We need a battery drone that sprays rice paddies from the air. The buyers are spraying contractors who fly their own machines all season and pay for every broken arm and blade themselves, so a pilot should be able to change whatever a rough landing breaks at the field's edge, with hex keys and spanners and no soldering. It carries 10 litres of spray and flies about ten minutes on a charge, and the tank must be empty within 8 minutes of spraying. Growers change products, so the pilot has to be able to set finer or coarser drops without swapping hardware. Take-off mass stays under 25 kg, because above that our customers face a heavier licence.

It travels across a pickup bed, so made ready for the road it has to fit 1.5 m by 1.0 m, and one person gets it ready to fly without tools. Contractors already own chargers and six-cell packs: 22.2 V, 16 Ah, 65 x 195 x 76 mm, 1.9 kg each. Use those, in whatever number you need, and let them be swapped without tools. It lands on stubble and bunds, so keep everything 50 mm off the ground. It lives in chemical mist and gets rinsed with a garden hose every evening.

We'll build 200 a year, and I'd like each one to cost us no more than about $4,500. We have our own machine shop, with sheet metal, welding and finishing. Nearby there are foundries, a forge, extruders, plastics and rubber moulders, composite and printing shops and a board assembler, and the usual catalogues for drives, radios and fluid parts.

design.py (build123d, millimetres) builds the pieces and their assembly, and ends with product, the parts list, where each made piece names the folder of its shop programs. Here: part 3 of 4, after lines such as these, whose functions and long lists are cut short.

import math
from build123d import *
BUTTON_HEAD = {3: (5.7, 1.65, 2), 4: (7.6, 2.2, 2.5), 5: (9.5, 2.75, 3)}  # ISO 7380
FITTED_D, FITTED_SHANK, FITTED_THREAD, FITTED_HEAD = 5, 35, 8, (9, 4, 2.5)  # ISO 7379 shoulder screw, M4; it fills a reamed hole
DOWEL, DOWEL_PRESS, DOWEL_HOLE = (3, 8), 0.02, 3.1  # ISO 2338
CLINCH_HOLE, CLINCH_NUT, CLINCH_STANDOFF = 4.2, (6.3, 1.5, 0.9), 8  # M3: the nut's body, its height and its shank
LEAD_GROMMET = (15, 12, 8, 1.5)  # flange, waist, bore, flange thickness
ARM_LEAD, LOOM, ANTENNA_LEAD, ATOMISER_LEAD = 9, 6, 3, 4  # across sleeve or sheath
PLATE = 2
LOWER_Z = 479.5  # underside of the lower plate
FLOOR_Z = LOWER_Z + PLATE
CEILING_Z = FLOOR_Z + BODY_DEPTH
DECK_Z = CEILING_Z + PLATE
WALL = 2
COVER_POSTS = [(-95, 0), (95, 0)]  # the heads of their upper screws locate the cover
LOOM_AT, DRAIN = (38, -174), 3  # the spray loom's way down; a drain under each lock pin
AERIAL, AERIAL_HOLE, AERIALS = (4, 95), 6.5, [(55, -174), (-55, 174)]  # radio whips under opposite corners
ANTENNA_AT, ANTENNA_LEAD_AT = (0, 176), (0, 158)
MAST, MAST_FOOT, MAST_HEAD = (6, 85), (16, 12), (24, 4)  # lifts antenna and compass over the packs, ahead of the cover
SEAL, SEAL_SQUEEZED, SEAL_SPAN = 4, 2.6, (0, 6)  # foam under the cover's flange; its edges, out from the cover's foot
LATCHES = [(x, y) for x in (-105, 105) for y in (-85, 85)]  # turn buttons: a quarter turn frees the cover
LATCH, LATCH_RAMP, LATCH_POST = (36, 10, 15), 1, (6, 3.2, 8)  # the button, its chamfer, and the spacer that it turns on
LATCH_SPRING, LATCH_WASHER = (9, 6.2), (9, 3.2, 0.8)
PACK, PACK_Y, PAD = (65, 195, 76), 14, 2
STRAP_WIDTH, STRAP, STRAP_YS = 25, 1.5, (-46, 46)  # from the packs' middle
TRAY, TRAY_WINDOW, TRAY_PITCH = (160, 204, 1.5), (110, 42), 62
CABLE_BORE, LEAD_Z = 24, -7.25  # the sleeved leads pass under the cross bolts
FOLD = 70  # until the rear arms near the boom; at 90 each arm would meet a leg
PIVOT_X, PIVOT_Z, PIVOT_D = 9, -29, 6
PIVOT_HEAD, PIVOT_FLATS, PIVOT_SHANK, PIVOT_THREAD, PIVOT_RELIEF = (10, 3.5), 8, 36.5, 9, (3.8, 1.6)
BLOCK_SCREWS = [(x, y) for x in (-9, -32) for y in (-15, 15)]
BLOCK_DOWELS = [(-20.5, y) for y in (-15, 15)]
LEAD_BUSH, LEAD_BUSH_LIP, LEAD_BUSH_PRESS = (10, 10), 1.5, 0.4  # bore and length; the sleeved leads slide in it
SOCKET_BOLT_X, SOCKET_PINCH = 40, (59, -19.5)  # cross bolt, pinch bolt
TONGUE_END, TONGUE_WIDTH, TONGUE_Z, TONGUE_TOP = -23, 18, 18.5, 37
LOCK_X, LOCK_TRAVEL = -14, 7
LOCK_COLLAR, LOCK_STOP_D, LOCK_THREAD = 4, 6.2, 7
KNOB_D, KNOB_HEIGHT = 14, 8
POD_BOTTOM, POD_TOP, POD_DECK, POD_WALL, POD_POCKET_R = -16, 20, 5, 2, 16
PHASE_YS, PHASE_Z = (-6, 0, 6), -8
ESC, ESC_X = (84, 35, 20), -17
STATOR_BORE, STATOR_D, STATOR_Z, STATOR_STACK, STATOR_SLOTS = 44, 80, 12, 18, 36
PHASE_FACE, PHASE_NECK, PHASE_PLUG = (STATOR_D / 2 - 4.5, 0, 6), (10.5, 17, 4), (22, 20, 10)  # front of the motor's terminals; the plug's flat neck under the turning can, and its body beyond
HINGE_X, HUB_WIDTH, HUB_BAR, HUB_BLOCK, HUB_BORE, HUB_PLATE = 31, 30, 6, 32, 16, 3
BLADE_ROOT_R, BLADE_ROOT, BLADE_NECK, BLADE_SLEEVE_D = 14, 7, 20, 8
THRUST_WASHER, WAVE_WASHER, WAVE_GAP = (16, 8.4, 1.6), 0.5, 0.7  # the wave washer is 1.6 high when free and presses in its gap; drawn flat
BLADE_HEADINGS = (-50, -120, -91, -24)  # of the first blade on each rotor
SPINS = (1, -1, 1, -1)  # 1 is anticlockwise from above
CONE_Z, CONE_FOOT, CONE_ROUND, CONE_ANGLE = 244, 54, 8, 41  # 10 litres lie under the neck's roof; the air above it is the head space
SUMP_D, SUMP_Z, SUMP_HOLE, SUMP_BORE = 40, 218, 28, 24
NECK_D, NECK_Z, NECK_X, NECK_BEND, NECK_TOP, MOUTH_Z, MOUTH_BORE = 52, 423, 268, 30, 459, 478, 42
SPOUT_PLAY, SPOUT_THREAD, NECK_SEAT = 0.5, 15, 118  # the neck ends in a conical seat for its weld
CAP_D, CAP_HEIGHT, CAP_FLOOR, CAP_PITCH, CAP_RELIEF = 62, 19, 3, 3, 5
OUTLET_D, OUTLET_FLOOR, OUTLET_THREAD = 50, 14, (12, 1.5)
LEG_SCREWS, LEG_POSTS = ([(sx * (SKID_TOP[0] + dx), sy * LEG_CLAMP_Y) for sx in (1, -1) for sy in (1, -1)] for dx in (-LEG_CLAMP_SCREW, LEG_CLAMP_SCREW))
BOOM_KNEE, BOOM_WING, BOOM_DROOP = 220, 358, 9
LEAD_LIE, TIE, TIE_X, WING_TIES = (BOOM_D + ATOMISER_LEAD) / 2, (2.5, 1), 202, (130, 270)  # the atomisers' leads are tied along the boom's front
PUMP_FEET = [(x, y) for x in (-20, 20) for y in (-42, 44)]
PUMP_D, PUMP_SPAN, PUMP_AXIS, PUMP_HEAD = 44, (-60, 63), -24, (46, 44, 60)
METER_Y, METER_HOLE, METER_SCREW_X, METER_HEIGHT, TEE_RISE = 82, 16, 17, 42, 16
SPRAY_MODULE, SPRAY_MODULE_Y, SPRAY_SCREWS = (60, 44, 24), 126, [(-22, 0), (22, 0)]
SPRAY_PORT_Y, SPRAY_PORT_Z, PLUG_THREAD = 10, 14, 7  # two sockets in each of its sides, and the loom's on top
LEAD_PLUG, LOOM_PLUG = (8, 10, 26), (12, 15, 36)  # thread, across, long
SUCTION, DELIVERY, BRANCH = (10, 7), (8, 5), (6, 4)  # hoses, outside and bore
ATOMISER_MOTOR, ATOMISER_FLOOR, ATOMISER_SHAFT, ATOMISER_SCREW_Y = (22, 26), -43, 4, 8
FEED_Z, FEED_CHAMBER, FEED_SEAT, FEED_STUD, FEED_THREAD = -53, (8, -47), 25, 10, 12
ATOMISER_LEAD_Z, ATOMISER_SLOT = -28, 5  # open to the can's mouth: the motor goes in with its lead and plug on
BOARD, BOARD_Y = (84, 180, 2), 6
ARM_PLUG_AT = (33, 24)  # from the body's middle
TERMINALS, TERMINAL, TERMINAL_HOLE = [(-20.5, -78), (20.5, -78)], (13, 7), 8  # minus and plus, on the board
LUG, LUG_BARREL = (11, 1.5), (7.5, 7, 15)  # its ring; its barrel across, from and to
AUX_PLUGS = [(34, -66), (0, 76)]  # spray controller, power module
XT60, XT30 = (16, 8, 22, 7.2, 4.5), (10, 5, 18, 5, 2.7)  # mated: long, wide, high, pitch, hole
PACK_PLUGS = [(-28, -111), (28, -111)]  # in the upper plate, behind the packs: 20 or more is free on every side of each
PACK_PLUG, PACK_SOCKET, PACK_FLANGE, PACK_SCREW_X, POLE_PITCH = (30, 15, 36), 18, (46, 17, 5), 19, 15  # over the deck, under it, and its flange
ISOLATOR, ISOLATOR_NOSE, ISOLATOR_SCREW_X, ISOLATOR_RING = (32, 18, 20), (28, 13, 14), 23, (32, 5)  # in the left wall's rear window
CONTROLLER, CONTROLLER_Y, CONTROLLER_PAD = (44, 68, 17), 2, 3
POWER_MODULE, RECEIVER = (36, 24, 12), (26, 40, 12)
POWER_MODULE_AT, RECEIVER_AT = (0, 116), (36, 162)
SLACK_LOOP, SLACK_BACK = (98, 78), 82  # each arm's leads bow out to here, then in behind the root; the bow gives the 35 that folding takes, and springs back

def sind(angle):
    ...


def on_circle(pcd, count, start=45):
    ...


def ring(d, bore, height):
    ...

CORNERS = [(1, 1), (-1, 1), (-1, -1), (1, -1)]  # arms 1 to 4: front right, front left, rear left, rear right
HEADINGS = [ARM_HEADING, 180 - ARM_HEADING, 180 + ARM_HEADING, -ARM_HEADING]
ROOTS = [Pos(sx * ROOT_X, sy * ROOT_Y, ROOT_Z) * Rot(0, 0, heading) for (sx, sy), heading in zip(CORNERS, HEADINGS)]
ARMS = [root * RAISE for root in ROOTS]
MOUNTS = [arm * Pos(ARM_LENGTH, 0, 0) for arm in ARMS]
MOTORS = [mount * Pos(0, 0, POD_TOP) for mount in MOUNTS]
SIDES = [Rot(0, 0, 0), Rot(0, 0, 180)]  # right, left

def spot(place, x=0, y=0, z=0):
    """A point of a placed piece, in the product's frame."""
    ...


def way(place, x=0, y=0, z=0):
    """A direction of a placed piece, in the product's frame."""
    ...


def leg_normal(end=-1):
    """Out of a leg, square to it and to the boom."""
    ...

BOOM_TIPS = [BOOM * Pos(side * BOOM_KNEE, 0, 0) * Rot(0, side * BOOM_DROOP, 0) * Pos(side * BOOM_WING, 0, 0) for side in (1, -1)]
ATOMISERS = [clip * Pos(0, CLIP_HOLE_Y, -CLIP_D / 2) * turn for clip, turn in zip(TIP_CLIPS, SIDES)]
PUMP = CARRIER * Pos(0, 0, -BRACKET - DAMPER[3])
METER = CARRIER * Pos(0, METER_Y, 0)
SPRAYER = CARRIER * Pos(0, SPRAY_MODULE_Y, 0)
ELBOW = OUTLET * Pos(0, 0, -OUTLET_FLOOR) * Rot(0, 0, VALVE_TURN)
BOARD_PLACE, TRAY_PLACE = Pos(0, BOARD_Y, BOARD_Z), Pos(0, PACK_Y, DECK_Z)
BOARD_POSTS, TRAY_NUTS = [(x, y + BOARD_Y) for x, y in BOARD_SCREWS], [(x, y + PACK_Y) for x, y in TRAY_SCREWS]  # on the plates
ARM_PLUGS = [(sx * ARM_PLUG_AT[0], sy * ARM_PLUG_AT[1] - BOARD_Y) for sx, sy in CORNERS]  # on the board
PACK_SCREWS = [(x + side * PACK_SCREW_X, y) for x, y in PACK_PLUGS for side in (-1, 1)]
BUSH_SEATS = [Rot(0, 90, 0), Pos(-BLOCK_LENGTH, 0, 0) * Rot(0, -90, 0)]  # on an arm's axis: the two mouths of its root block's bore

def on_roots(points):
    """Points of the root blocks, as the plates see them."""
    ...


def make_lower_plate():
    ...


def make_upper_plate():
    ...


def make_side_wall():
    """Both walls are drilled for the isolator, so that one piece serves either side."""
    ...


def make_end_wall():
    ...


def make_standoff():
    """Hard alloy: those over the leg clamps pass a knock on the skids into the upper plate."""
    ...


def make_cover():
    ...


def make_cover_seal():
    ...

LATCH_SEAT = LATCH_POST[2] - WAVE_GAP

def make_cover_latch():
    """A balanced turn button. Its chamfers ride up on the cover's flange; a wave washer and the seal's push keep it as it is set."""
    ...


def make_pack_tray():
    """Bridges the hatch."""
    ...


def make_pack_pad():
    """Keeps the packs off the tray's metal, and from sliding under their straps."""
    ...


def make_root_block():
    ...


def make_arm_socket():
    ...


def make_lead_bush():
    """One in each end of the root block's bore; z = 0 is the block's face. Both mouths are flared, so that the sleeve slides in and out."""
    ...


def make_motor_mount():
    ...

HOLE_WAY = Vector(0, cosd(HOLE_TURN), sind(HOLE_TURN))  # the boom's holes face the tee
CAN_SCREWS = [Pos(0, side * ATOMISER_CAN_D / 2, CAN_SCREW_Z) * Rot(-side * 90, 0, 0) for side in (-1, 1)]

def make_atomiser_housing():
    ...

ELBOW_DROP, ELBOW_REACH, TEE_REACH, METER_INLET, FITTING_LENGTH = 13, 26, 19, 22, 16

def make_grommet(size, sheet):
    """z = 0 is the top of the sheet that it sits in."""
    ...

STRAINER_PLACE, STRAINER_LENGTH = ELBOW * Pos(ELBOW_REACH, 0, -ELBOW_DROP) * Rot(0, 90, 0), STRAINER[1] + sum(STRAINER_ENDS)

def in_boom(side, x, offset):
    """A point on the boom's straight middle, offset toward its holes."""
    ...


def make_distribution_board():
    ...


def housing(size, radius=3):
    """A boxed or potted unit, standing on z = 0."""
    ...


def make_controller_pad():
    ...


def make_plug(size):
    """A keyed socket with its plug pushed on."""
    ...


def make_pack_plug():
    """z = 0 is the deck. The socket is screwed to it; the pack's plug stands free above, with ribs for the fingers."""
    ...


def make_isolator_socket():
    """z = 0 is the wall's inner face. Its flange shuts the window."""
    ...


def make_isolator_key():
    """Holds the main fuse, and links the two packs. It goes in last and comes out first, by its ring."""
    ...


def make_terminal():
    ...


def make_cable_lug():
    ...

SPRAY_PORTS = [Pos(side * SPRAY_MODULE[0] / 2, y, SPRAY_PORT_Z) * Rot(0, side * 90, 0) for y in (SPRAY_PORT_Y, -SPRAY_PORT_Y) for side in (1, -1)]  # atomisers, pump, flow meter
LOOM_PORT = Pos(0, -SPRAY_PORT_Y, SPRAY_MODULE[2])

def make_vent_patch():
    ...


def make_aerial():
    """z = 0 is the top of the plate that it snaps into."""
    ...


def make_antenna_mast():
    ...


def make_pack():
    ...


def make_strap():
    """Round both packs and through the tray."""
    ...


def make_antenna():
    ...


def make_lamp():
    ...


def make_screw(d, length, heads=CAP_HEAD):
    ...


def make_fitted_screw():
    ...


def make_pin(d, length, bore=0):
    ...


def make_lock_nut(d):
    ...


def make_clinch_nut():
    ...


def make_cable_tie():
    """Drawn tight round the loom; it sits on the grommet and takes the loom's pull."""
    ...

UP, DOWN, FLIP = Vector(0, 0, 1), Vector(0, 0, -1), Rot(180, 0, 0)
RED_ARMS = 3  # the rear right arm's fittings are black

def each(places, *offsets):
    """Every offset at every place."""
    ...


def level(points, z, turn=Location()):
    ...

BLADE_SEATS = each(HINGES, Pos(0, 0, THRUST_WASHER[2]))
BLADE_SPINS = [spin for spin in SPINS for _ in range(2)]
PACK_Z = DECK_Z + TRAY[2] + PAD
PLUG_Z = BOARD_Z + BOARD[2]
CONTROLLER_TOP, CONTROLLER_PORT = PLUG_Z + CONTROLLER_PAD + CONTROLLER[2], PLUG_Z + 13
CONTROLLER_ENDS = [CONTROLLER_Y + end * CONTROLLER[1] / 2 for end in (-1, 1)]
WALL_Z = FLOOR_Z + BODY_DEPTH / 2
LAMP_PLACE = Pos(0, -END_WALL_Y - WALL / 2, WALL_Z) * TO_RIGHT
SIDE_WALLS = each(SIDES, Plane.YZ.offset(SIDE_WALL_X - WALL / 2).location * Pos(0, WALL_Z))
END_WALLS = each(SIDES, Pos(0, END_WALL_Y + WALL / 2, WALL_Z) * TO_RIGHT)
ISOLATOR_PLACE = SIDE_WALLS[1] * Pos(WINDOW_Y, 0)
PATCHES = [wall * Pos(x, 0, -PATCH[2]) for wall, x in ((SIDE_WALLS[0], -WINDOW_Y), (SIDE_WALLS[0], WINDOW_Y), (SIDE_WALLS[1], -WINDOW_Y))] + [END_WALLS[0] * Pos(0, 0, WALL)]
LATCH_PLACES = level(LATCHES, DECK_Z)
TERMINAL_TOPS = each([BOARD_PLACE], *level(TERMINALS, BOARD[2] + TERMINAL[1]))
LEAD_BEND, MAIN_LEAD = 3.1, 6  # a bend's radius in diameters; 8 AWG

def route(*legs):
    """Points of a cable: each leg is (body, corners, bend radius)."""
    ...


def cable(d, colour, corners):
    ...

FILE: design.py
def arm_cables(k):
    """Power pair and pulse lead, twisted in one braided sleeve, through root, fold and tube to the speed controller; three phases on to the motor."""
    (sx, sy), body = CORNERS[k], f"arm {k + 1}"
    x, y, mouth, over = sx * ARM_PLUG_AT[0], sy * ARM_PLUG_AT[1], sx * 62, CEILING_Z - 9
    cables = [cable(4, colour, [(x, y + pole * XT60[3] / 2, z) for z in (PLUG_Z + XT60[2], over)] + [(mouth, y + 2 * pole, over)]) for colour, pole in (("red", sy), ("black", -sy))]
    cables.append(cable(2, "white", [(sx * 14, y, CONTROLLER_TOP), (sx * 14, y, over + 3), (mouth, y, over + 3)]))
    bow = [(mouth, y, over), (sx * SLACK_LOOP[0], y, over), (sx * SLACK_LOOP[0], sy * SLACK_LOOP[1], over), spot(ARMS[k], -SLACK_BACK), spot(ARMS[k], -LEAD_BUSH[1])]
    along = [spot(ARMS[k], 2), spot(ARMS[k], 9), spot(ARMS[k], SOCKET_BOLT_X - 10, 0, LEAD_Z), spot(MOUNTS[k], ESC_X - ESC[0] / 2, 0, LEAD_Z)]
    cables.append({"d": ARM_LEAD, "finish": "black fabric", "through": route(("frame", bow, LEAD_BEND * ARM_LEAD), (body, along, LEAD_BEND * ARM_LEAD))})
    for y, (lane, row), colour in zip(PHASE_YS, reversed(on_circle(4.2, 3, -30)), ("black", "yellow", "red")):
        end = PHASE_FACE[0] + PHASE_NECK[0] + PHASE_PLUG[0]
        loop, low, top = end + 15, PHASE_Z + row, POD_TOP + PHASE_FACE[2]
        corners = [spot(MOUNTS[k], *point) for point in ((ESC_X + ESC[0] / 2, lane, low), (loop, lane, low), (loop, y, top), (end, y, top))]
        cables.append({"d": 3.5, "finish": f"{colour} rubber", "through": route((body, corners, 14))})
    return cables


def pack_cables():
    """From each pack to its plug. Under the deck the inner poles go to the board, the outer ones to the isolator, and the data pins to the flight controller."""
    lead_z, under, cables = PACK_Z + 60, DECK_Z - PACK_SOCKET, []
    for (x, y), top, side, (lane, low) in zip(PACK_PLUGS, TERMINAL_TOPS, (-1, 1), ((-75, FLOOR_Z + 16), (-64, FLOOR_Z + 7))):
        for d, colour, pole in ((MAIN_LEAD, "red", x - POLE_PITCH / 2), (MAIN_LEAD, "black", x + POLE_PITCH / 2), (2.5, "grey", x)):
            cables.append(cable(d, colour, [(pole, PACK_Y - PACK[1] / 2, lead_z), (pole, y, lead_z), (pole, y, DECK_Z + PACK_PLUG[2])]))
        lug, outer = spot(top, 0, -LUG_BARREL[2], LUG_BARREL[0] / 2 - 0.5), x + side * POLE_PITCH / 2
        link = spot(ISOLATOR_PLACE, -side * POLE_PITCH / 2, 0, -ISOLATOR[2])
        cables += [cable(MAIN_LEAD, "red" if side > 0 else "black", [(lug.X, y, under), (lug.X, y, lug.Z), lug]),
                   cable(MAIN_LEAD, "black" if side > 0 else "red", [(outer, y, under), (outer, y, low), (lane, y, low), (lane, link.Y, link.Z), link]),
                   cable(2.5, "grey", [(x, y, under), (x, y, under - 9), (side * 16, -56, under - 9), (side * 16, -44, CONTROLLER_PORT), (side * 16, CONTROLLER_ENDS[0], CONTROLLER_PORT)])]
    return cables


def body_cables():
    (back, front), port, low = CONTROLLER_ENDS, CONTROLLER_PORT, FLOOR_Z + 7
    (px, py), (rx, ry), (rear, nose) = POWER_MODULE_AT, RECEIVER_AT, AERIALS
    feed_y, module_top, arch, high = AUX_PLUGS[1][1] + BOARD_Y, FLOOR_Z + POWER_MODULE[2], PLUG_Z + XT30[2] + 13, CEILING_Z - 7
    return [
        cable(4, "red", [(px, feed_y, PLUG_Z + XT30[2]), (px, feed_y, arch), (px, py, arch), (px, py, module_top)]),
        cable(3, "black", [(-12, py, module_top), (-12, py, port + 2), (-12, front + 12, port), (-12, front, port)]),
        cable(2.5, "black", [(rx, ry - RECEIVER[1] / 2, low), (rx, py, low), (12, feed_y - 8, port), (12, front, port)]),
        cable(ANTENNA_LEAD, "black", [(*ANTENNA_LEAD_AT, DECK_Z + MAST[1]), (*ANTENNA_LEAD_AT, high - 4), (0, front - 8, high), (0, front - 8, CONTROLLER_TOP)]),
        cable(3, "black", [spot(LAMP_PLACE), (0, back - 24, WALL_Z), (0, back - 10, port), (0, back, port)]),
        cable(1.8, "grey", [(*rear, FLOOR_Z + 3), (*rear, low + 2), (rear[0], py, low), (rx + 8, py + 14, low), (rx + 8, ry - RECEIVER[1] / 2, low)]),
        cable(1.8, "grey", [(*nose, FLOOR_Z + 3), (*nose, low + 2), (rx - RECEIVER[0] / 2, nose[1], low)]),
    ]


def spray_cables():
    """One loom goes down past the tank to the spray controller; from there a plugged lead goes to each atomiser, the pump and the flow meter."""
    x, y = AUX_PLUGS[0][0], AUX_PLUGS[0][1] + BOARD_Y
    fork, over, plug = Vector(46, -82, PLUG_Z + XT30[2] + 14), FLOOR_Z + 23, spot(SPRAYER * LOOM_PORT, z=LOOM_PLUG[2])
    leaving = lambda port, reach: [spot(SPRAYER * port, z=LEAD_PLUG[2] + out) for out in (0, reach)]
    cables = [cable(LOOM, "dark grey", [fork, fork - Vector(0, 10, 0), (fork.X, -116, over), (*LOOM_AT, over), (*LOOM_AT, CONE_Z + 70), plug + UP * 24, plug]),
              cable(4, "red", [fork, fork + Vector(0, 6, 0), (x, y, fork.Z), (x, y, PLUG_Z + XT30[2])]),
              cable(2.5, "grey", [fork, fork + Vector(-3, 6, -3), (7, -64, fork.Z - 3), (7, -46, CONTROLLER_PORT), (7, CONTROLLER_ENDS[0], CONTROLLER_PORT)]),
              cable(4, "dark grey", leaving(SPRAY_PORTS[2], 16) + [spot(PUMP, reach, 30, PUMP_AXIS) for reach in (60, PUMP_D / 2)]),
              cable(3, "grey", leaving(SPRAY_PORTS[3], 12) + [spot(METER, reach, -4, 18) for reach in (-60, -12)])]
    for side, port, tip, atomiser in zip((1, -1), SPRAY_PORTS, BOOM_TIPS, ATOMISERS):
        along = [in_boom(side, TIE_X - 16, LEAD_LIE), in_boom(side, BOOM_KNEE, LEAD_LIE)]
        along += [spot(tip, -side * back) + HOLE_WAY * (LEAD_LIE + off) for back, off in ((82, 0), (64, 3))]
        cables.append(cable(ATOMISER_LEAD, "light grey", leaving(port, 44) + along + [spot(atomiser, x, 0, ATOMISER_LEAD_Z) for x in (-30, -ATOMISER_MOTOR[0] / 2)]))
    return cables


# ---------------------------------------------------------------- copies, joints and order of assembly

def share(piece, k, count=1):
    """The copies of a piece that belong to arm, blade or side k."""
    return [f"{piece}-{k * count + n + 1}" for n in range(count)]


def one(piece, k):
    return f"{piece}-{k + 1}"


def fitting(piece, k):
    """Arm k's socket or mount, red or black."""
    return one(piece, k) if k < RED_ARMS else f"Black {piece.lower()}-1"


def blade(n):
    return one("Blade CCW" if BLADE_SPINS[n] > 0 else "Blade CW", n // 4 * 2 + n % 2)


def atomiser_housing(k):
    return ("Grey atomiser housing-1", "Atomiser housing-1")[k]


ARM_PIECES = {"Arm tube": 1, "Mount lid": 1, "Speed controller": 1, "Lid screw": 4, "Motor screw": 4, "Pinch screw": 2, "Socket bolt": 1, "Socket nut": 1, "Mount bolt": 1,
              "Mount nut": 1, "Pivot pin": 1, "Pivot nut": 1, "Lock spring": 1, "Motor base": 1, "Bearing outer ring": 2, "Bearing spacer": 1, "Stator": 1, "Phase grommet": 1,
              "Pinch bolt": 1, "Pinch nut": 1, "Fold buffer": 1, "Phase plug": 1}
ROTOR_PIECES = {"Motor bell": 1, "Magnet ring": 1, "Motor shaft": 1, "Shaft collar": 1, "Shaft retainer": 1, "Retainer screw": 1, "Bearing inner ring": 2, "Inner spacer": 1,
                "Propeller hub": 1, "Hub plate": 1, "Hub screw": 4, "Hinge screw": 2, "Hinge washer": 2, "Blade sleeve": 2, "Thrust washer": 4, "Wave washer": 2}
BLADE_SWING = 45 + math.degrees(math.acos(BLADE_ROOT_R / math.hypot(HINGE_X - HUB_BLOCK / 2, HUB_WIDTH / 2)))  # until the neck meets the hub
BLADES_ACROSS = [(heading - first) % 180 - 90 for heading, first in zip(HEADINGS, BLADE_HEADINGS)]  # rotor angles for folding


def bodies():
    found = {"frame": ["Lower plate-1"]}
    for k in range(4):
        found[f"arm {k + 1}"] = [fitting("Arm socket", k), fitting("Motor mount", k)] + [copy for piece, count in ARM_PIECES.items() for copy in share(piece, k, count)]
        found[f"lock {k + 1}"] = [one("Lock pin", k), one("Lock knob", k)]
        found[f"rotor {k + 1}"] = [copy for piece, count in ROTOR_PIECES.items() for copy in share(piece, k, count)]
        found[f"latch {k + 1}"] = [one("Cover latch", k)]
    for n in range(8):
        found[f"blade {n + 1}"] = [blade(n)]
    for k in range(2):
        found[f"disc {k + 1}"] = [one(piece, k) for piece in ("Atomiser rotor", "Atomiser disc", "Disc set screw")]
    return found | {"pump shaft": ["Pump rotor-1"], "cap": ["Filler cap-1", "Filler gasket-1"], "cover": ["Cover-1"], "key": ["Isolator key-1"], "valve plug": ["Valve plug-1"]}


def joint(name, kind, on, moves, place, axis=(0, 0, 1), **more):
    return {"name": name, "type": kind, "on": on, "moves": moves, "at": list(place.position), "axis": list(way(place, *axis)), **more}


def joints():
    found = []
    for k in range(4):
        arm, lock, rotor = (f"{body} {k + 1}" for body in ("arm", "lock", "rotor"))
        back = 90 * round(sind(BLADE_HEADINGS[k] + BLADES_ACROSS[k] - HEADINGS[k]))  # lays the first blade back along the arm
        stowed = {lock: LOCK_TRAVEL, rotor: BLADES_ACROSS[k], f"blade {2 * k + 1}": back, f"blade {2 * k + 2}": -back}
        found += [joint(f"fold {k + 1}", "hinge", "frame", arm, ARMS[k] * Pos(PIVOT_X, 0, PIVOT_Z), (0, 1, 0), range=[0, FOLD],
                        after=stowed, holds_by=[one("Lock pin", k), one("Root block", k)]),
                  joint(lock, "slide", arm, lock, ARMS[k] * Pos(LOCK_X, 0, TONGUE_Z), range=[0, LOCK_TRAVEL]),
                  joint(rotor, "hinge", arm, rotor, MOTORS[k] * Pos(0, 0, STATOR_Z))]
    found += [joint(f"blade {n + 1}", "hinge", f"rotor {n // 2 + 1}", f"blade {n + 1}", BLADE_SEATS[n], range=[-BLADE_SWING, BLADE_SWING],
                    holds_by=[one("Thrust washer", 2 * n + 1), blade(n)]) for n in range(8)]
    found += [joint(f"disc {k + 1}", "hinge", "frame", f"disc {k + 1}", ATOMISERS[k] * Pos(0, 0, ATOMISER_FLOOR)) for k in range(2)]
    found += [joint(f"latch {k + 1}", "hinge", "frame", f"latch {k + 1}", LATCH_PLACES[k], holds_by=[one("Latch spring washer", k), one("Cover latch", k)]) for k in range(4)]
    unlatched = {f"latch {k + 1}": 90 for k in range(4)}
    return found + [joint("cover", "slide", "frame", "cover", Pos(0, 0, DECK_Z), range=[0, 100], comes_out=True, after=unlatched, holds_by="hand"),
                    joint("isolator", "slide", "frame", "key", ISOLATOR_PLACE, range=[0, 30], comes_out=True, holds_by=["Isolator socket-1", "Isolator key-1"]),
                    joint("outlet valve", "hinge", "frame", "valve plug", ELBOW * Pos(0, 0, -ELBOW_DROP), holds_by=["Outlet elbow-1", "Valve plug-1"]),
                    joint("pump", "hinge", "frame", "pump shaft", PUMP * Pos(0, 0, PUMP_AXIS), (0, 1, 0)),
                    joint("filler cap", "screw", "frame", "cap", Pos(NECK_X, 0, MOUTH_Z), pitch=CAP_PITCH, range=[0, 1800], comes_out=True)]


def stops():
    found = [{"joint": "cover", "at": 0, "between": ["Cover-1", "Cover seal-1"]}, {"joint": "isolator", "at": 0, "between": ["Isolator key-1", "Isolator socket-1"]}]
    for k in range(4):
        socket = fitting("Arm socket", k)
        found += [{"joint": f"fold {k + 1}", "at": at, "between": [copy, one("Root block", k)]} for at, copy in ((0, socket), (FOLD, one("Fold buffer", k)))]
        found += [{"joint": f"lock {k + 1}", "at": at, "between": [one(piece, k), socket]} for at, piece in ((0, "Lock knob"), (LOCK_TRAVEL, "Lock pin"))]
    return found + [{"joint": f"blade {n + 1}", "at": side * BLADE_SWING, "between": [blade(n), one("Propeller hub", n // 2)]} for n in range(8) for side in (-1, 1)]


def joins():
    found = []
    for k in range(4):
        found += [[fitting(piece, k), one("Arm tube", k), "clamp"] for piece in ("Arm socket", "Motor mount")]
        found += [[copy, one("Root block", k), "press"] for copy in share("Pivot bush", k, 2) + share("Root dowel", k, 2) + share("Lead bush", k, 2)]
        found += [[copy, one("Motor base", k), "press"] for copy in share("Bearing outer ring", k, 2)]
        found += [[sleeve, one("Propeller hub", k), "press"] for sleeve in share("Blade sleeve", k, 2)]
        found += [[one(a, k), one(b, k), "press"] for a, b in (("Motor bell", "Motor shaft"), ("Leg pin", "Leg clamp"))]
        found += [[one(a, k), one(b, k), "glue"] for a, b in (("Stator", "Motor base"), ("Magnet ring", "Motor bell"), ("Speed controller", "Mount lid"))]
        found += [[one("Fold buffer", k), fitting("Arm socket", k), "glue"], [one("Phase plug", k), one("Stator", k), "solder"]]
        found += [[one("Leg clamp", k), one("Skid", k // 2), "clamp"], [one("Arm plug", k), "Distribution board-1", "solder"]]
        found += [[one("Phase grommet", k), fitting("Motor mount", k), "snap"], [one("Pump damper", k), "Pump bracket-1", "snap"]]
    for k in range(2):
        found += [[one("Side rail", k), one("Skid", k), "weld"], [one("Boom plug", k), "Boom-1", "glue"], [one("Aerial", k), "Lower plate-1", "snap"]]
        found += [[one(plug, k), "Distribution board-1", "solder"] for plug in ("Terminal", "Auxiliary plug")]
        found += [[one("Strap", k), pack, "tie"] for pack in share("Pack", 0, 2)]  # drawn tight and shut by hook and loop
    found += [[clip, "Boom-1", "clamp"] for clip in share("Boom clip", 0, 6)] + [[tie, "Boom-1", "tie"] for tie in share("Lead tie", 0, 6)]
    found += [["Vent valve-1", "Tank-1", "snap"], ["Loom grommet-1", "Lower plate-1", "snap"], ["Antenna grommet-1", "Upper plate-1", "snap"]]
    # Self-clinching, of the hardened kind for hard sheet: the plate flows into a groove in the shank
    found += [[post, "Lower plate-1", "press"] for post in share("Board standoff", 0, 6)]
    found += [[copy, "Upper plate-1", "press"] for copy in share("Tray nut", 0, 4) + share("Latch nut", 0, 4)]
    # The walls are bedded in silicone, which also fills their slots and their joints with the root blocks
    found += [[wall, f"{plate} plate-1", "glue"] for wall in share("Side wall", 0, 2) + share("End wall", 0, 2) for plate in ("Lower", "Upper")]
    # Knurled, and melted into the lug
    found += [[one("Tank insert", k), one("Tank lug", k), "press"] for k in range(4)]
    # Tight round the hanging loom, whose weight draws it onto the grommet
    found += [["Cable tie-1", "Loom grommet-1", "rests"]]
    # Spin welds
    found += [[copy, "Tank-1", "weld"] for copy in share("Tank lug", 0, 4) + ["Filler spout-1", "Outlet spout-1"]]
    # Push-in fittings: a toothed collet holds, an O-ring seals, and a push on the collet lets go
    found += [[f"{a}-1", b, "press"] for a, b in (("Strainer", "Outlet elbow-1"), ("Suction hose", "Strainer-1"), ("Suction hose", "Pump-1"), ("Delivery hose", "Pump-1"),
                                                  ("Delivery hose", "Flow meter-1"), ("Tee", "Flow meter-1"), ("Right hose", "Tee-1"), ("Left hose", "Tee-1"),
                                                  ("Right hose", "Feed fitting-1"), ("Left hose", "Feed fitting-2"))]
    # Self-adhesive, or on double-sided tape, which peels off for a change
    found += [[one("Vent patch", k), wall, "glue"] for k, wall in enumerate(("Side wall-1", "Side wall-1", "Side wall-2", "End wall-1"))]
    return found + [[f"{a}-1", b, "glue"] for a, b in (("Power module", "Lower plate-1"), ("Receiver", "Lower plate-1"), ("Cover seal", "Upper plate-1"),
                                                       ("Controller pad", "Distribution board-1"), ("Flight controller", "Controller pad-1"), ("Antenna", "Antenna mast-1"),
                                                       ("Pack pad", "Pack tray-1"), ("Lamp", "End wall-2"))]


def put(copies, side=None, travel=40, **more):
    step = {"put": [copies] if isinstance(copies, str) else copies, **more}
    return step if side is None else step | {"from": list(side), "travel": travel}


def built(name, steps, side, travel):
    """A group that is built aside, and the step that brings it in."""
    return [{"group": name, "steps": steps}, put(f"@{name}", side, travel)]


def motor_steps(k):
    up, down = way(MOTORS[k], z=1), way(MOTORS[k], z=-1)
    upper, lower = zip(share("Bearing outer ring", k, 2), share("Bearing inner ring", k, 2))
    bell = [put(one("Motor bell", k)), put(one("Magnet ring", k), down), put(one("Motor shaft", k), up, 60), put(one("Shaft collar", k), down, 50)]
    return [put(one("Motor base", k)), put(list(upper), down), put(one("Bearing spacer", k), down), put(one("Inner spacer", k), down), put(list(lower), down),
            put(one("Stator", k), up), put(one("Phase plug", k), way(MOTORS[k], x=1), 20), *built(f"bell {k + 1}", bell, up, 50), put(one("Shaft retainer", k), down), put(one("Retainer screw", k), down)]


def arm_steps(k):
    up, down, left, right, inward = (way(ARMS[k], *axis) for axis in ((0, 0, 1), (0, 0, -1), (0, 1, 0), (0, -1, 0), (-1, 0, 0)))
    lid = [put(one("Mount lid", k)), put(one("Speed controller", k), up)]
    socket = [put(fitting("Arm socket", k)), put(one("Lock spring", k), down, 80), put(one("Lock pin", k), down, 90), put(one("Lock knob", k), up), put(one("Fold buffer", k), down)]
    return [put(fitting("Motor mount", k)), put(one("Phase grommet", k), -inward, 10), *built(f"motor {k + 1}", motor_steps(k), up, 30), put(share("Motor screw", k, 4), down, 60),
            *built(f"lid {k + 1}", lid, down, 30), put(share("Lid screw", k, 4), down), put(one("Arm tube", k), inward, 60),
            put(one("Mount bolt", k), right, 60), put(one("Mount nut", k), left), put(share("Pinch screw", k, 2), right),
            *built(f"socket {k + 1}", socket, inward, 60), put([one("Socket bolt", k), one("Pinch bolt", k)], right, 60), put([one("Socket nut", k), one("Pinch nut", k)], left)]


def propeller_steps(k):
    up, washers = way(MOTORS[k], z=1), share("Thrust washer", k, 4)
    layers = [washers[::2], [blade(2 * k), blade(2 * k + 1)], washers[1::2], share("Wave washer", k, 2), one("Hub plate", k), share("Hinge washer", k, 2), share("Hinge screw", k, 2)]
    hub = [put(one("Propeller hub", k)), put(share("Blade sleeve", k, 2), -up)]
    return [*built(f"propeller {k + 1}", hub + [put(layer, up) for layer in layers], up, 30), put(share("Hub screw", k, 4), up)]


def atomiser_steps(k):
    up, down, out = (way(ATOMISERS[k], *axis) for axis in ((0, 0, 1), (0, 0, -1), (1, 0, 0)))
    return [put(atomiser_housing(k)), put([one("Atomiser motor", k), one("Atomiser rotor", k)], up, 80), put(share("Atomiser screw", k, 2), down),
            put(one("Atomiser disc", k), down), put(one("Disc set screw", k), out), put(one("Atomiser lid", k), up),
            *[put(screw, way(ATOMISERS[k] * place, z=1), 20) for screw, place in zip(share("Can screw", k, 2), CAN_SCREWS)], put(one("Feed fitting", k), out)]


def order():
    steps = [put("Lower plate-1"), put(share("Board standoff", 0, 6), DOWN, 15), put("Loom grommet-1", UP, 10)]
    for k in range(4):
        bushes = [put(bush, way(ROOTS[k], y=side)) for bush, side in zip(share("Pivot bush", k, 2), (1, -1))]
        bushes += [put(bush, way(ARMS[k], x=side)) for bush, side in zip(share("Lead bush", k, 2), (1, -1))]
        steps += built(f"root {k + 1}", [put(one("Root block", k)), *bushes, put(share("Root dowel", k, 2), DOWN)], UP, 40)
    steps += [put(share("Standoff", 0, 2), UP), put(share("Lower screw", 0, 18), DOWN), put(["Power module-1", "Receiver-1"], UP, 70), put("Cable tie-1", in_place="tied")]
    outlet = [put("Outlet cap-1"), put("Outlet gasket-1", UP), put(["Outlet elbow-1", "Valve plug-1"], DOWN)]
    tank = [put("Tank-1"), put("Filler spout-1", UP), put("Outlet spout-1", DOWN), put(share("Tank lug", 0, 4), UP),
            put(share("Tank insert", 0, 4), UP), put("Vent valve-1", UP), *built("outlet", outlet, DOWN, 40)]
    steps += [*built("tank", tank, DOWN, 30), put(share("Tank screw", 0, 4), UP, 70), put("Strainer-1", way(STRAINER_PLACE, z=1), 20)]
    for k, side in enumerate(SIDES):
        clamps = [put(clamp, way(side, y=-end), 30) for clamp, end in zip(share("Leg clamp", k, 2), (-1, 1))]
        steps += built(f"skid {k + 1}", [put(one("Skid", k)), put(one("Side rail", k), DOWN, 150), *clamps, put(share("Leg pin", k, 2), UP)], way(side, x=1), 260)
    steps += [put(share("Leg screw", 0, 4), UP, 70), put(share("Standoff", 0, 6)[2:], UP), put(share("Clamp screw", 0, 4), DOWN), put(share("Aerial", 0, 2), DOWN, 10)]
    board = [put("Distribution board-1"), put(share("Arm plug", 0, 4) + share("Terminal", 0, 2) + share("Auxiliary plug", 0, 2), UP),
             put("Controller pad-1", UP), put("Flight controller-1", UP)]
    steps += [*built("board", board, UP, 70), put(share("Board screw", 0, 6), UP, 70)]
    right, left, nose = way(SIDE_WALLS[0], z=-1), way(SIDE_WALLS[1], z=-1), way(END_WALLS[0], z=1)
    walls = {"right wall": [put("Side wall-1"), put(share("Vent patch", 0, 2), right)], "nose wall": [put("End wall-1"), put("Vent patch-4", nose)],
             "left wall": [put("Side wall-2"), put(["Vent patch-3", "Isolator socket-1"], left), put(share("Isolator screw", 0, 2), -left)]}
    steps += [step for name, wall in walls.items() for step in built(name, wall, UP, 60)] + [put("End wall-2", UP, 60), put("Lamp-1", (0, -1, 0))]
    deck = [put("Upper plate-1"), put(share("Tray nut", 0, 4) + share("Latch nut", 0, 4), DOWN, 15), put(share("Pack plug", 0, 2), UP), put(share("Plug screw", 0, 4), DOWN),
            put("Antenna grommet-1", UP, 10), put("Antenna mast-1", UP), put("Mast screw-1", DOWN), put("Cover seal-1", UP, 90)]
    steps += [*built("deck", deck, UP, 30), put(share("Upper screw", 0, 20) + share("Locating screw", 0, 2), UP), put("Antenna-1", UP),
              put(share("Cable lug", 0, 2), UP, 70), put(share("Terminal screw", 0, 2), UP, 70)]
    carrier = [put("Pump bracket-1"), put(share("Pump damper", 0, 4), UP), put(share("Damper sleeve", 0, 4), UP), put(["Flow meter-1", "Spray controller-1"], UP),
               put(share("Meter screw", 0, 2) + share("Controller screw", 0, 2), DOWN), put("Tee-1", UP)]
    boom = [put("Boom-1"), put(share("Boom clip", 0, 4), along="Boom-1"), *built("bracket", carrier, DOWN, 80),
            put(share("Clip bolt", 0, 2), UP), put(share("Clip nut", 0, 2), DOWN), put(["Pump-1", "Pump rotor-1"], DOWN), put(share("Pump screw", 0, 4), UP)]
    for k in range(2):
        boom += [put(one("Boom clip", k + 4), way(ATOMISERS[k], x=1), 30), put(one("Boom plug", k), way(ATOMISERS[k], x=1), 20),
                 *built(f"atomiser {k + 1}", atomiser_steps(k), way(ATOMISERS[k], z=-1), 30), put(one("Clip bolt", k + 2), way(ATOMISERS[k], z=1))]
    boom += [put(one("Lead plug", k), way(port, z=1), 20) for k, port in enumerate(SPRAY_PORTS)] + [put(share("Lead tie", 0, 6), in_place="tied")]
    steps += [put(share("Leg sleeve", 0, 2), leg_normal()), put(share("Saddle washer", 0, 2), leg_normal()), put(share("Saddle washer", 1, 2), -leg_normal(), 20),
              *built("boom", boom, (0, -1, 0), 250), put(share("Leg bolt", 0, 2), leg_normal(), 60), *[put(share(piece, 0, 2), -leg_normal(), 20) for piece in ("Leg washer", "Leg nut")]]
    steps += [put("Loom plug-1", path=[[0, 0, PLUG_THREAD + 1], [80, 0, 0], [0, 0, -130], [0, -300, 0]])]
    steps += [put(f"{hose} hose-1", in_place="threaded") for hose in ("Suction", "Delivery", "Right", "Left")]
    for k in range(4):
        steps += [*built(f"arm {k + 1}", arm_steps(k), way(ARMS[k], z=1), 90), put(one("Pivot pin", k), way(ARMS[k], y=-1), 50), put(one("Pivot nut", k), way(ARMS[k], y=1), 20)]
    steps += [put("Pack tray-1", UP), put(share("Tray screw", 0, 4), UP), put("Pack pad-1", UP), put("Pack-1", UP), put("Pack-2", UP), put(share("Strap", 0, 2), in_place="threaded"),
              put("Cover-1", UP, 100), *[put(share(piece, 0, 4), UP) for piece in ("Latch post", "Cover latch", "Latch spring washer", "Latch washer", "Latch screw")],
              *built("cap", [put("Filler cap-1"), put("Filler gasket-1", DOWN)], UP, 18)]
    return steps + [step for k in range(4) for step in propeller_steps(k)] + [put("Isolator key-1", -left, 30)]

def show():
    arms = range(1, 5)
    turns = lambda count: {f"rotor {n}": SPINS[n - 1] * 360 * count for n in arms}
    return [{"move": {f"lock {n}": LOCK_TRAVEL for n in arms} | {f"rotor {n}": BLADES_ACROSS[n - 1] for n in arms}, "seconds": 0.4},
            {"move": {f"fold {n}": 0.55 * FOLD for n in arms}, "seconds": 0.8},
            {"move": {f"fold {n}": 0 for n in arms}, "seconds": 0.8},
            {"move": {f"lock {n}": 0 for n in arms}, "seconds": 0.3},
            {"move": turns(2), "seconds": 1.2, "steady": True},
            {"move": turns(9) | {"pump": 2880, "disc 1": 3600, "disc 2": -3600}, "seconds": 2.8, "steady": True}]


def made(folder, material, finish, *threads):
    return {"folder": folder, "material": material, "finish": finish} | ({"threads": list(threads)} if threads else {})


def bought(name, finish, material, grams, *threads, **more):
    return {"bought": name, "finish": finish, "material": material, "grams": grams, **more} | ({"threads": list(threads)} if threads else {})


def thread(male, d, pitch, start, end):
    return {"male": male, "d": d, "pitch": pitch, "from": list(start), "to": list(end)}


ALUMINIUM, SHEET_ALUMINIUM, STAINLESS = "aluminium 6061-T6", "aluminium 5052-H32", "stainless steel 303"
PIN_STEEL, PIN_HRC = "stainless steel 420", 34
HARD_ALUMINIUM = "aluminium 7075-T6"
WALL_LAMINATE = "phenolic laminate"
RED, BLACK = "#e2402c anodised aluminium", "#26272c anodised aluminium"
LAMINATE, CREAM, HOSE = "#2b2c31 plastic", "#eadfb6 plastic", "#e8cf4a plastic"


def pieces():
    cap_depth, knob_seat = CAP_HEIGHT - CAP_FLOOR, TONGUE_TOP - TONGUE_Z
    standard = {"Lower screw": "ISO7380 M4x10", "Upper screw": "ISO7380 M4x10", "Locating screw": "ISO4762 M4x10", "Leg screw": "ISO7380 M4x10", "Clamp screw": "ISO7380 M4x35",
                "Tank screw": "ISO7380 M5x10", "Tank insert": "INSERT M5x8", "Tray screw": "ISO7380 M3x6", "Tray nut": "CLINCH M3", "Leg washer": "ISO7089 M4",
                "Latch nut": "CLINCH M3", "Latch screw": "ISO7380 M3x14", "Mast screw": "ISO7380 M4x10", "Plug screw": "ISO7380 M3x8", "Isolator screw": "ISO7380 M3x8",
                "Terminal screw": "ISO7380 M5x8", "Root dowel": "ISO2338 3x8",
                "Board screw": "ISO7380 M3x8", "Board standoff": "STANDOFF M3x8", "Pinch bolt": "ISO4762 M4x45", "Pinch nut": "ISO10511 M4", "Socket nut": "ISO10511 M4",
                "Mount nut": "ISO10511 M4", "Pinch screw": "ISO4762 M3x16", "Motor screw": "ISO4762 M4x12", "Lid screw": "ISO7380 M3x8", "Pivot nut": "ISO7040 M5",
                "Retainer screw": "ISO7380 M5x12", "Hub screw": "ISO4762 M3x25", "Hinge screw": "ISO7380 M5x10", "Hinge washer": "ISO7089 M5",
                "Thrust washer": "NYLON M8", "Wave washer": "DIN137 M8", "Leg bolt": "ISO4762 M4x45", "Leg nut": "ISO10511 M4",
                "Clip bolt": "ISO4762 M4x25", "Clip nut": "ISO10511 M4", "Pump screw": "ISO7380 M4x16", "Meter screw": "ISO7380 M3x8", "Controller screw": "ISO7380 M3x8",
                "Atomiser screw": "ISO4762 M3x20", "Can screw": "ISO10642 M3x10", "Disc set screw": "ISO4026 M3x4"}
    bearing = {"bought": "BEARING 6901", "finish": "stainless steel", "material": "stainless steel 420"}  # S6901-2RS: stainless, with a lip seal on each side
    fitted = bought("shoulder screw ISO 7379, 5 x 35, M4", "stainless steel", "stainless steel 303", 7.5,
                    thread(True, 4, 0.7, (0, 0, -FITTED_SHANK), (0, 0, -FITTED_SHANK - FITTED_THREAD)))
    isolator = "service disconnect with anti-spark contacts and a slow 150 A 58 V fuse in its key that carries 200 A for 20 s, latching, IP65"
    valve = "push-in angle stop valve M12x1.5 to 10, swivelling, with O-rings"
    tapped = lambda xs, depth: [thread(False, 3, 0.5, (x, 0, 0), (x, 0, depth)) for x in (-xs, xs)]
    round_plug = lambda size, grams: bought(f"moulded plug M{size[0]}, IP67", "black plastic", "PA6", grams, thread(True, size[0], 1, (0, 0, 0), (0, 0, -PLUG_THREAD)))
    ports = [thread(False, size[0], 1, spot(port), spot(port, z=-PLUG_THREAD - 2)) for port, size in zip(SPRAY_PORTS + [LOOM_PORT], [LEAD_PLUG] * 4 + [LOOM_PLUG])]
    motor = "frameless outrunner motor 8018, 100 rpm/V, 44.4 V 60 A, 36 slots 40 poles"
    pump = "diaphragm pump with brushless motor and controller 48 V 60 W, 5 L/min, with a bypass valve in its head that opens at 3.5 bar, IP67"
    spinner = "sealed brushless motor 22 x 26, 12 V 25 W, 10000 rpm, IP67"
    grommet = lambda kind, bore: bought(f"{kind} grommet {bore} for a 12 hole in 2 sheet", "black rubber", "rubber EPDM", 0.6)
    hose = lambda size, grams: bought(f"polyurethane hose {size[0]} x {size[1]}, 10 bar", HOSE, "TPU", grams, flexible=True, tube=size[0])
    return {name: {"bought": part} | ({"finish": "stainless steel", "material": "stainless steel 304"} if part[:3] in ("ISO", "DIN") else {})
            for name, part in standard.items()} | {
        "Lower plate": made("lower_plate", HARD_ALUMINIUM, BLACK),
        "Upper plate": made("upper_plate", HARD_ALUMINIUM, BLACK),
        "Side wall": made("side_wall", WALL_LAMINATE, LAMINATE),
        "End wall": made("end_wall", WALL_LAMINATE, LAMINATE),
        "Standoff": made("standoff", HARD_ALUMINIUM, BLACK),
        "Cover": made("cover", "ASA", "white plastic"),
        "Cover seal": made("cover_seal", "foam", "dark grey foam"),
        "Cover latch": made("cover_latch", "acetal (POM)", "black plastic"),
        "Pack tray": made("pack_tray", SHEET_ALUMINIUM, BLACK),
        "Pack pad": made("pack_pad", "foam", "dark grey foam"),
        "Root block": made("root_block", ALUMINIUM, BLACK),
        "Arm socket": made("arm_socket", ALUMINIUM, RED),
        "Black arm socket": made("arm_socket", ALUMINIUM, BLACK),
        "Fold buffer": made("fold_buffer", "rubber NR", "black rubber"),
        "Pivot pin": made("pivot_pin", PIN_STEEL, "stainless steel", thread(True, 5, 0.8, (0, 0, -PIVOT_SHANK - PIVOT_RELIEF[1]), (0, 0, -PIVOT_SHANK - PIVOT_THREAD))),
        "Lock pin": made("lock_pin", PIN_STEEL, "stainless steel", thread(True, 4, 0.7, (0, 0, knob_seat + 1.5), (0, 0, knob_seat + LOCK_THREAD))),
        "Lock knob": made("lock_knob", ALUMINIUM, BLACK, thread(False, 4, 0.7, (0, 0, 0), (0, 0, KNOB_HEIGHT))),
        "Lock spring": made("lock_spring", "stainless steel 304", "stainless steel"),
        "Motor mount": made("motor_mount", ALUMINIUM, RED),
        "Black motor mount": made("motor_mount", ALUMINIUM, BLACK),
        "Mount lid": made("mount_lid", SHEET_ALUMINIUM, BLACK),
        "Motor base": made("motor_base", ALUMINIUM, BLACK),
        "Bearing spacer": made("bearing_spacer", ALUMINIUM, "aluminium"),
        "Inner spacer": made("inner_spacer", ALUMINIUM, "aluminium"),
        "Motor bell": made("motor_bell", ALUMINIUM, BLACK),
        "Motor shaft": made("motor_shaft", STAINLESS, "stainless steel"),
        "Shaft collar": made("shaft_collar", STAINLESS, "stainless steel"),
        "Shaft retainer": made("shaft_retainer", STAINLESS, "stainless steel"),
        "Propeller hub": made("propeller_hub", ALUMINIUM, BLACK),
        "Hub plate": made("hub_plate", ALUMINIUM, BLACK),
        "Blade sleeve": made("blade_sleeve", PIN_STEEL, "stainless steel"),
        "Tank": made("tank", "HDPE", CREAM),
        "Filler spout": made("filler_spout", "HDPE", CREAM, thread(True, NECK_D, CAP_PITCH, (0, 0, 0), (0, 0, SPOUT_THREAD))),
        "Outlet spout": made("outlet_spout", "HDPE", CREAM, thread(True, SUMP_D, CAP_PITCH, (0, 0, 0), (0, 0, SPOUT_THREAD))),
        "Tank lug": made("tank_lug", "HDPE", CREAM),
        "Filler cap": made("filler_cap", "HDPE", "#efcf9e plastic", thread(False, NECK_D, CAP_PITCH, (0, 0, cap_depth), (0, 0, CAP_RELIEF))),
        "Outlet cap": made("outlet_cap", "HDPE", CREAM, thread(False, SUMP_D, CAP_PITCH, (0, 0, cap_depth), (0, 0, CAP_RELIEF))),
        "Filler gasket": made("filler_gasket", "rubber FKM", "#d9603a rubber"),
        "Outlet gasket": made("outlet_gasket", "rubber FKM", "#d9603a rubber"),
        "Skid": made("skid", ALUMINIUM, "aluminium"),
        "Side rail": made("side_rail", ALUMINIUM, "aluminium"),
        "Leg clamp": made("leg_clamp", ALUMINIUM, BLACK),
        "Boom": made("boom", ALUMINIUM, "aluminium"),
        "Boom plug": made("boom_plug", "ASA", "light grey plastic"),
        "Boom clip": made("boom_clip", ALUMINIUM, "aluminium"),
        "Pump bracket": made("pump_bracket", SHEET_ALUMINIUM, "aluminium"),
        "Atomiser housing": made("atomiser_housing", "acetal (POM)", "#f0925a plastic"),
        "Grey atomiser housing": made("atomiser_housing", "acetal (POM)", "#8a8c98 plastic"),
        "Atomiser lid": made("atomiser_lid", ALUMINIUM, "aluminium"),
        "Atomiser disc": made("atomiser_disc", ALUMINIUM, "aluminium"),
        "Distribution board": made("distribution_board", "FR4", "black plastic"),
        "Controller pad": made("controller_pad", "foam", "dark grey foam"),
        "Arm tube": bought("roll-wrapped carbon tube 30 x 26, 320 long", LAMINATE, "carbon fibre", 87),
        "Socket bolt": fitted,
        "Mount bolt": fitted,
        "Bearing outer ring": bearing,
        "Bearing inner ring": bearing,
        "Stator": bought(motor, "copper", "copper", 290),
        "Magnet ring": bought(motor, "black paint", "steel", 140),
        "Blade CCW": bought("folding propeller blade 30 x 9 inch, anticlockwise", LAMINATE, "carbon fibre", 62),
        "Blade CW": bought("folding propeller blade 30 x 9 inch, clockwise", LAMINATE, "carbon fibre", 62),
        "Speed controller": bought("potted brushless speed controller 12S 80 A, 84 x 35 x 20", "black plastic", "aluminium", 85),
        "Phase plug": bought("sealed three-pole connector pair, 60 A, IP67", "black plastic", "PA6", 12),
        "Pivot bush": bought("flanged plain bearing 6 x 8 x 10", "#d8d2b8 plastic", "acetal (POM)", 0.4),
        "Lead bush": bought("split cable bush 10 x 10 for a 20 hole", "black rubber", "rubber EPDM", 2.7),
        "Leg pin": bought("spring pin ISO 8752, 5 x 24", "stainless steel", "stainless spring steel 301", 2.3),
        "Vent patch": bought("self-adhesive vent membrane on polyester fleece, 54 x 34, IP67", "black fabric", "fabric", 0.5),
        "Leg sleeve": bought("spacer 6 x 4.2 x 22", "stainless steel", "stainless steel 304", 2.5),
        "Latch post": bought("spacer 6 x 3.2 x 8", "stainless steel", "stainless steel 304", 1.3),
        "Latch spring washer": bought("light wave washer 6.2 x 9, 20 N at 0.7 high", "stainless steel", "stainless spring steel 301", 0.1),
        "Latch washer": bought("wide washer ISO 7093, M3", "stainless steel", "stainless steel 304", 0.3),
        "Saddle washer": bought("saddle washer M6 for 18 tube", "light grey plastic", "PA6", 0.5),
        "Pump damper": bought("anti-vibration grommet for an 8 hole", "black rubber", "rubber EPDM", 0.6),
        "Damper sleeve": bought("flanged spacer 5.5 x 4.2 x 7", "stainless steel", "stainless steel 304", 1),
        "Phase grommet": grommet("open", LEAD_GROMMET[2]),
        "Loom grommet": grommet("split", LOOM),
        "Antenna grommet": grommet("split", ANTENNA_LEAD),
        "Cable tie": bought("cable tie 2.5 x 100", "black plastic", "PA6", 0.2, flexible=True),
        "Lead tie": bought("cable tie 2.5 x 100", "white plastic", "PA6", 0.2, flexible=True),
        "Pack": bought("lithium polymer battery 6S 22.2 V 16 Ah 15C with protection board, thermistor, charge counter and isolated CAN output",
                       "#35508c plastic", "lithium polymer", 1900),
        "Strap": bought("hook-and-loop battery strap 25 x 500", "black fabric", "fabric", 14, flexible=True),
        "Pack plug": bought("panel connector pair with two 8 mm pins and four data pins, 150 A, 300 A peak", "black plastic", "PA6", 38, *tapped(PACK_SCREW_X, PACK_FLANGE[2])),
        "Isolator socket": bought(isolator, "black plastic", "PA6", 26, *tapped(ISOLATOR_SCREW_X, -PACK_FLANGE[2])),
        "Isolator key": bought(isolator, "#e8b820 plastic", "PA6", 34),
        "Terminal": bought("solder-in screw terminal M5, 200 A", "tin", "brass", 7, thread(False, 5, 0.8, (0, 0, TERMINAL[1]), (0, 0, -BOARD[2]))),
        "Cable lug": bought("crimp lug M5 for 8 AWG", "tin", "copper", 4),
        "Lead plug": round_plug(LEAD_PLUG, 5),
        "Loom plug": round_plug(LOOM_PLUG, 12),
        "Arm plug": bought("connector pair XT60, 60 A", "#e8b820 plastic", "PA6", 7),
        "Auxiliary plug": bought("connector pair XT30, 15 A", "#e8b820 plastic", "PA6", 2),
        "Flight controller": bought("flight controller 5 V with gyroscopes, accelerometers and barometer", "dark grey paint", "aluminium", 87),
        "Power module": bought("power module 60 V in, 5 V 3 A out, with voltage sensing", "black plastic", "aluminium", 22),
        "Receiver": bought("radio receiver 2.4 GHz 12 channels 5 V, two aerial sockets", "black plastic", "ABS", 20),
        "Aerial": bought("snap-in whip aerial 2.4 GHz with coaxial lead", "dark grey rubber", "TPE", 4),
        "Spray controller": bought("potted spray controller 60 V in, with 12 V 10 A converter, two 5 A brushless drivers, pump output and flow input, IP67",
                                   "dark grey paint", "aluminium", 100, *tapped(SPRAY_SCREWS[1][0], PLUG_THREAD), *ports),
        "Antenna": bought("satellite antenna with compass 5 V", "black plastic", "ABS", 35),
        "Antenna mast": bought("antenna mast 85 high, M4 foot", "black plastic", "PA6-GF30", 9, thread(False, 4, 0.7, (0, 0, 0), (0, 0, MAST_FOOT[1] - 2))),
        "Lamp": bought("status lamp module 5 V 1 W", "white plastic", "PC", 20),
        "Pump": bought(pump, "#2c2e38 plastic", "PA6-GF30", 320, *[thread(False, 4, 0.7, (x, y, 0), (x, y, -10)) for x, y in PUMP_FEET]),
        "Pump rotor": bought(pump, "steel", "stainless steel 304", 70),
        "Atomiser motor": bought(spinner, BLACK, "aluminium", 28, *[thread(False, 3, 0.5, (0, y, 0), (0, y, 5)) for y in (-ATOMISER_SCREW_Y, ATOMISER_SCREW_Y)]),
        "Atomiser rotor": bought(spinner, "steel", "stainless steel 304", 14),
        "Flow meter": bought("turbine flow meter 5 V, 0.3 to 6 L/min, 8 push-in", "light grey plastic", "acetal (POM)", 30, *tapped(METER_SCREW_X, 6)),
        "Tee": bought("push-in tee, 8 stem to 6", "black plastic", "acetal (POM)", 7),
        "Outlet elbow": bought(valve, "light grey plastic", "acetal (POM)", 10, thread(True, *OUTLET_THREAD, (0, 0, 0), (0, 0, 9))),
        "Valve plug": bought(valve, "light grey plastic", "acetal (POM)", 4),
        "Feed fitting": bought("push-in anti-drip fitting M5 to 6 with sealing ring, 0.76 L/min at 2.76 bar", "stainless steel", "stainless steel 316", 6,
                               thread(True, 5, 0.8, (0, 0, 0), (0, 0, -FEED_STUD))),
        "Strainer": bought("in-line strainer 26 x 56, 50 mesh, 24 cm2, 10 stem to 10 push-in", "clear", "PP", 18),
        "Vent valve": bought("push-in two-way tank breather for an 8 hole, duckbill and umbrella: 3 L/min in at 15 mbar, shut outward to 50 mbar", "black rubber", "rubber FKM", 2),
        "Suction hose": hose(SUCTION, 14),
        "Delivery hose": hose(DELIVERY, 10),
        "Right hose": hose(BRANCH, 14),
        "Left hose": hose(BRANCH, 14),
    }


if __name__ == "__main__":
    def copies(piece, places):
        return [place * piece for place in places]

    socket, mount, housing_body = make_arm_socket(), make_motor_mount(), make_atomiser_housing()
    plate_screw, long_bolt, short_bolt, nut = make_screw(4, 10, BUTTON_HEAD), make_screw(4, 45), make_screw(4, 25), make_lock_nut(4)
    small_screw, fitted_screw, clinch_nut = make_screw(3, 8, BUTTON_HEAD), make_fitted_screw(), make_clinch_nut()
    phase_grommet, loom_grommet, antenna_grommet = (make_grommet((*LEAD_GROMMET[:2], bore, LEAD_GROMMET[3]), PLATE) for bore in (LEAD_GROMMET[2], LOOM, ANTENNA_LEAD))
    assembly = Compound(children=[
        Pos(0, 0, LOWER_Z) * make_lower_plate(),  # Lower plate-1
        Pos(0, 0, CEILING_Z) * make_upper_plate(),  # Upper plate-1
        *copies(make_side_wall(), SIDE_WALLS),  # Side wall
        *copies(make_end_wall(), END_WALLS),  # End wall
        *copies(make_vent_patch(), PATCHES),  # Vent patch
        *copies(make_standoff(), level(COVER_POSTS + LEG_POSTS, FLOOR_Z)),  # Standoff
        *copies(plate_screw, level(on_roots(BLOCK_SCREWS) + COVER_POSTS, LOWER_Z, FLIP)),  # Lower screw
        *copies(plate_screw, level(on_roots(BLOCK_SCREWS) + LEG_POSTS, DECK_Z)),  # Upper screw
        *copies(make_screw(4, 10), level(COVER_POSTS, DECK_Z)),  # Locating screw
        Pos(0, 0, DECK_Z) * make_cover_seal(),  # Cover seal-1
        Pos(0, 0, DECK_Z + SEAL_SQUEEZED) * make_cover(),  # Cover-1
        *copies(make_cover_latch(), LATCH_PLACES),  # Cover latch
        *copies(ring(*LATCH_POST), LATCH_PLACES),  # Latch post
        *copies(clinch_nut, level(LATCHES, CEILING_Z, FLIP)),  # Latch nut
        *copies(ring(*LATCH_SPRING, WAVE_WASHER), level(LATCHES, DECK_Z + LATCH_SEAT)),  # Latch spring washer
        *copies(ring(*LATCH_WASHER), level(LATCHES, DECK_Z + LATCH_POST[2])),  # Latch washer
        *copies(make_screw(3, 14, BUTTON_HEAD), level(LATCHES, DECK_Z + LATCH_POST[2] + LATCH_WASHER[2])),  # Latch screw
        TRAY_PLACE * make_pack_tray(),  # Pack tray-1
        *copies(make_screw(3, 6, BUTTON_HEAD), level(TRAY_NUTS, DECK_Z + TRAY[2])),  # Tray screw
        *copies(clinch_nut, level(TRAY_NUTS, CEILING_Z, FLIP)),  # Tray nut
        Pos(0, PACK_Y, PACK_Z - PAD) * make_pack_pad(),  # Pack pad-1
        *copies(make_pack(), level([(-PACK[0] / 2, PACK_Y), (PACK[0] / 2, PACK_Y)], PACK_Z)),  # Pack
        *copies(make_strap(), each([TRAY_PLACE], *[Pos(0, y) for y in STRAP_YS])),  # Strap
        BOARD_PLACE * make_distribution_board(),  # Distribution board-1
        *copies(ring(CLINCH_HOLE, 3, CLINCH_STANDOFF), level(BOARD_POSTS, LOWER_Z)),  # Board standoff
        *copies(small_screw, level(BOARD_POSTS, PLUG_Z)),  # Board screw
        *copies(make_pack_plug(), level(PACK_PLUGS, DECK_Z)),  # Pack plug
        *copies(small_screw, level(PACK_SCREWS, CEILING_Z, FLIP)),  # Plug screw
        ISOLATOR_PLACE * make_isolator_socket(),  # Isolator socket-1
        ISOLATOR_PLACE * make_isolator_key(),  # Isolator key-1
        *copies(small_screw, each([ISOLATOR_PLACE], *level([(-ISOLATOR_SCREW_X, 0), (ISOLATOR_SCREW_X, 0)], WALL))),  # Isolator screw
        *copies(make_terminal(), each([BOARD_PLACE], *level(TERMINALS, BOARD[2]))),  # Terminal
        *copies(make_cable_lug(), TERMINAL_TOPS),  # Cable lug
        *copies(make_screw(5, 8, BUTTON_HEAD), each(TERMINAL_TOPS, Pos(0, 0, LUG[1]))),  # Terminal screw
        *copies(make_plug(XT60), each([BOARD_PLACE], *level(ARM_PLUGS, BOARD[2], Rot(0, 0, 90)))),  # Arm plug
        *copies(make_plug(XT30), each([BOARD_PLACE], *level(AUX_PLUGS, BOARD[2]))),  # Auxiliary plug
        Pos(0, CONTROLLER_Y, PLUG_Z) * make_controller_pad(),  # Controller pad-1
        Pos(0, CONTROLLER_Y, PLUG_Z + CONTROLLER_PAD) * housing(CONTROLLER),  # Flight controller-1
        Pos(*POWER_MODULE_AT, FLOOR_Z) * housing(POWER_MODULE),  # Power module-1
        Pos(*RECEIVER_AT, FLOOR_Z) * housing(RECEIVER),  # Receiver-1
        *copies(make_aerial(), level(AERIALS, FLOOR_Z)),  # Aerial
        Pos(*LOOM_AT, FLOOR_Z) * loom_grommet,  # Loom grommet-1
        Pos(*LOOM_AT, FLOOR_Z + LEAD_GROMMET[3]) * make_cable_tie(),  # Cable tie-1
        Pos(*ANTENNA_LEAD_AT, DECK_Z) * antenna_grommet,  # Antenna grommet-1
        Pos(*ANTENNA_AT, DECK_Z) * make_antenna_mast(),  # Antenna mast-1
        Pos(*ANTENNA_AT, CEILING_Z) * FLIP * plate_screw,  # Mast screw-1
        Pos(*ANTENNA_AT, DECK_Z + MAST[1]) * make_antenna(),  # Antenna-1
        LAMP_PLACE * make_lamp(),  # Lamp-1

        *copies(make_root_block(), ROOTS),  # Root block
        *copies(make_pin(*DOWEL), level(on_roots(BLOCK_DOWELS), LOWER_Z)),  # Root dowel
        *copies(make_lead_bush(), each(ARMS, *BUSH_SEATS)),  # Lead bush
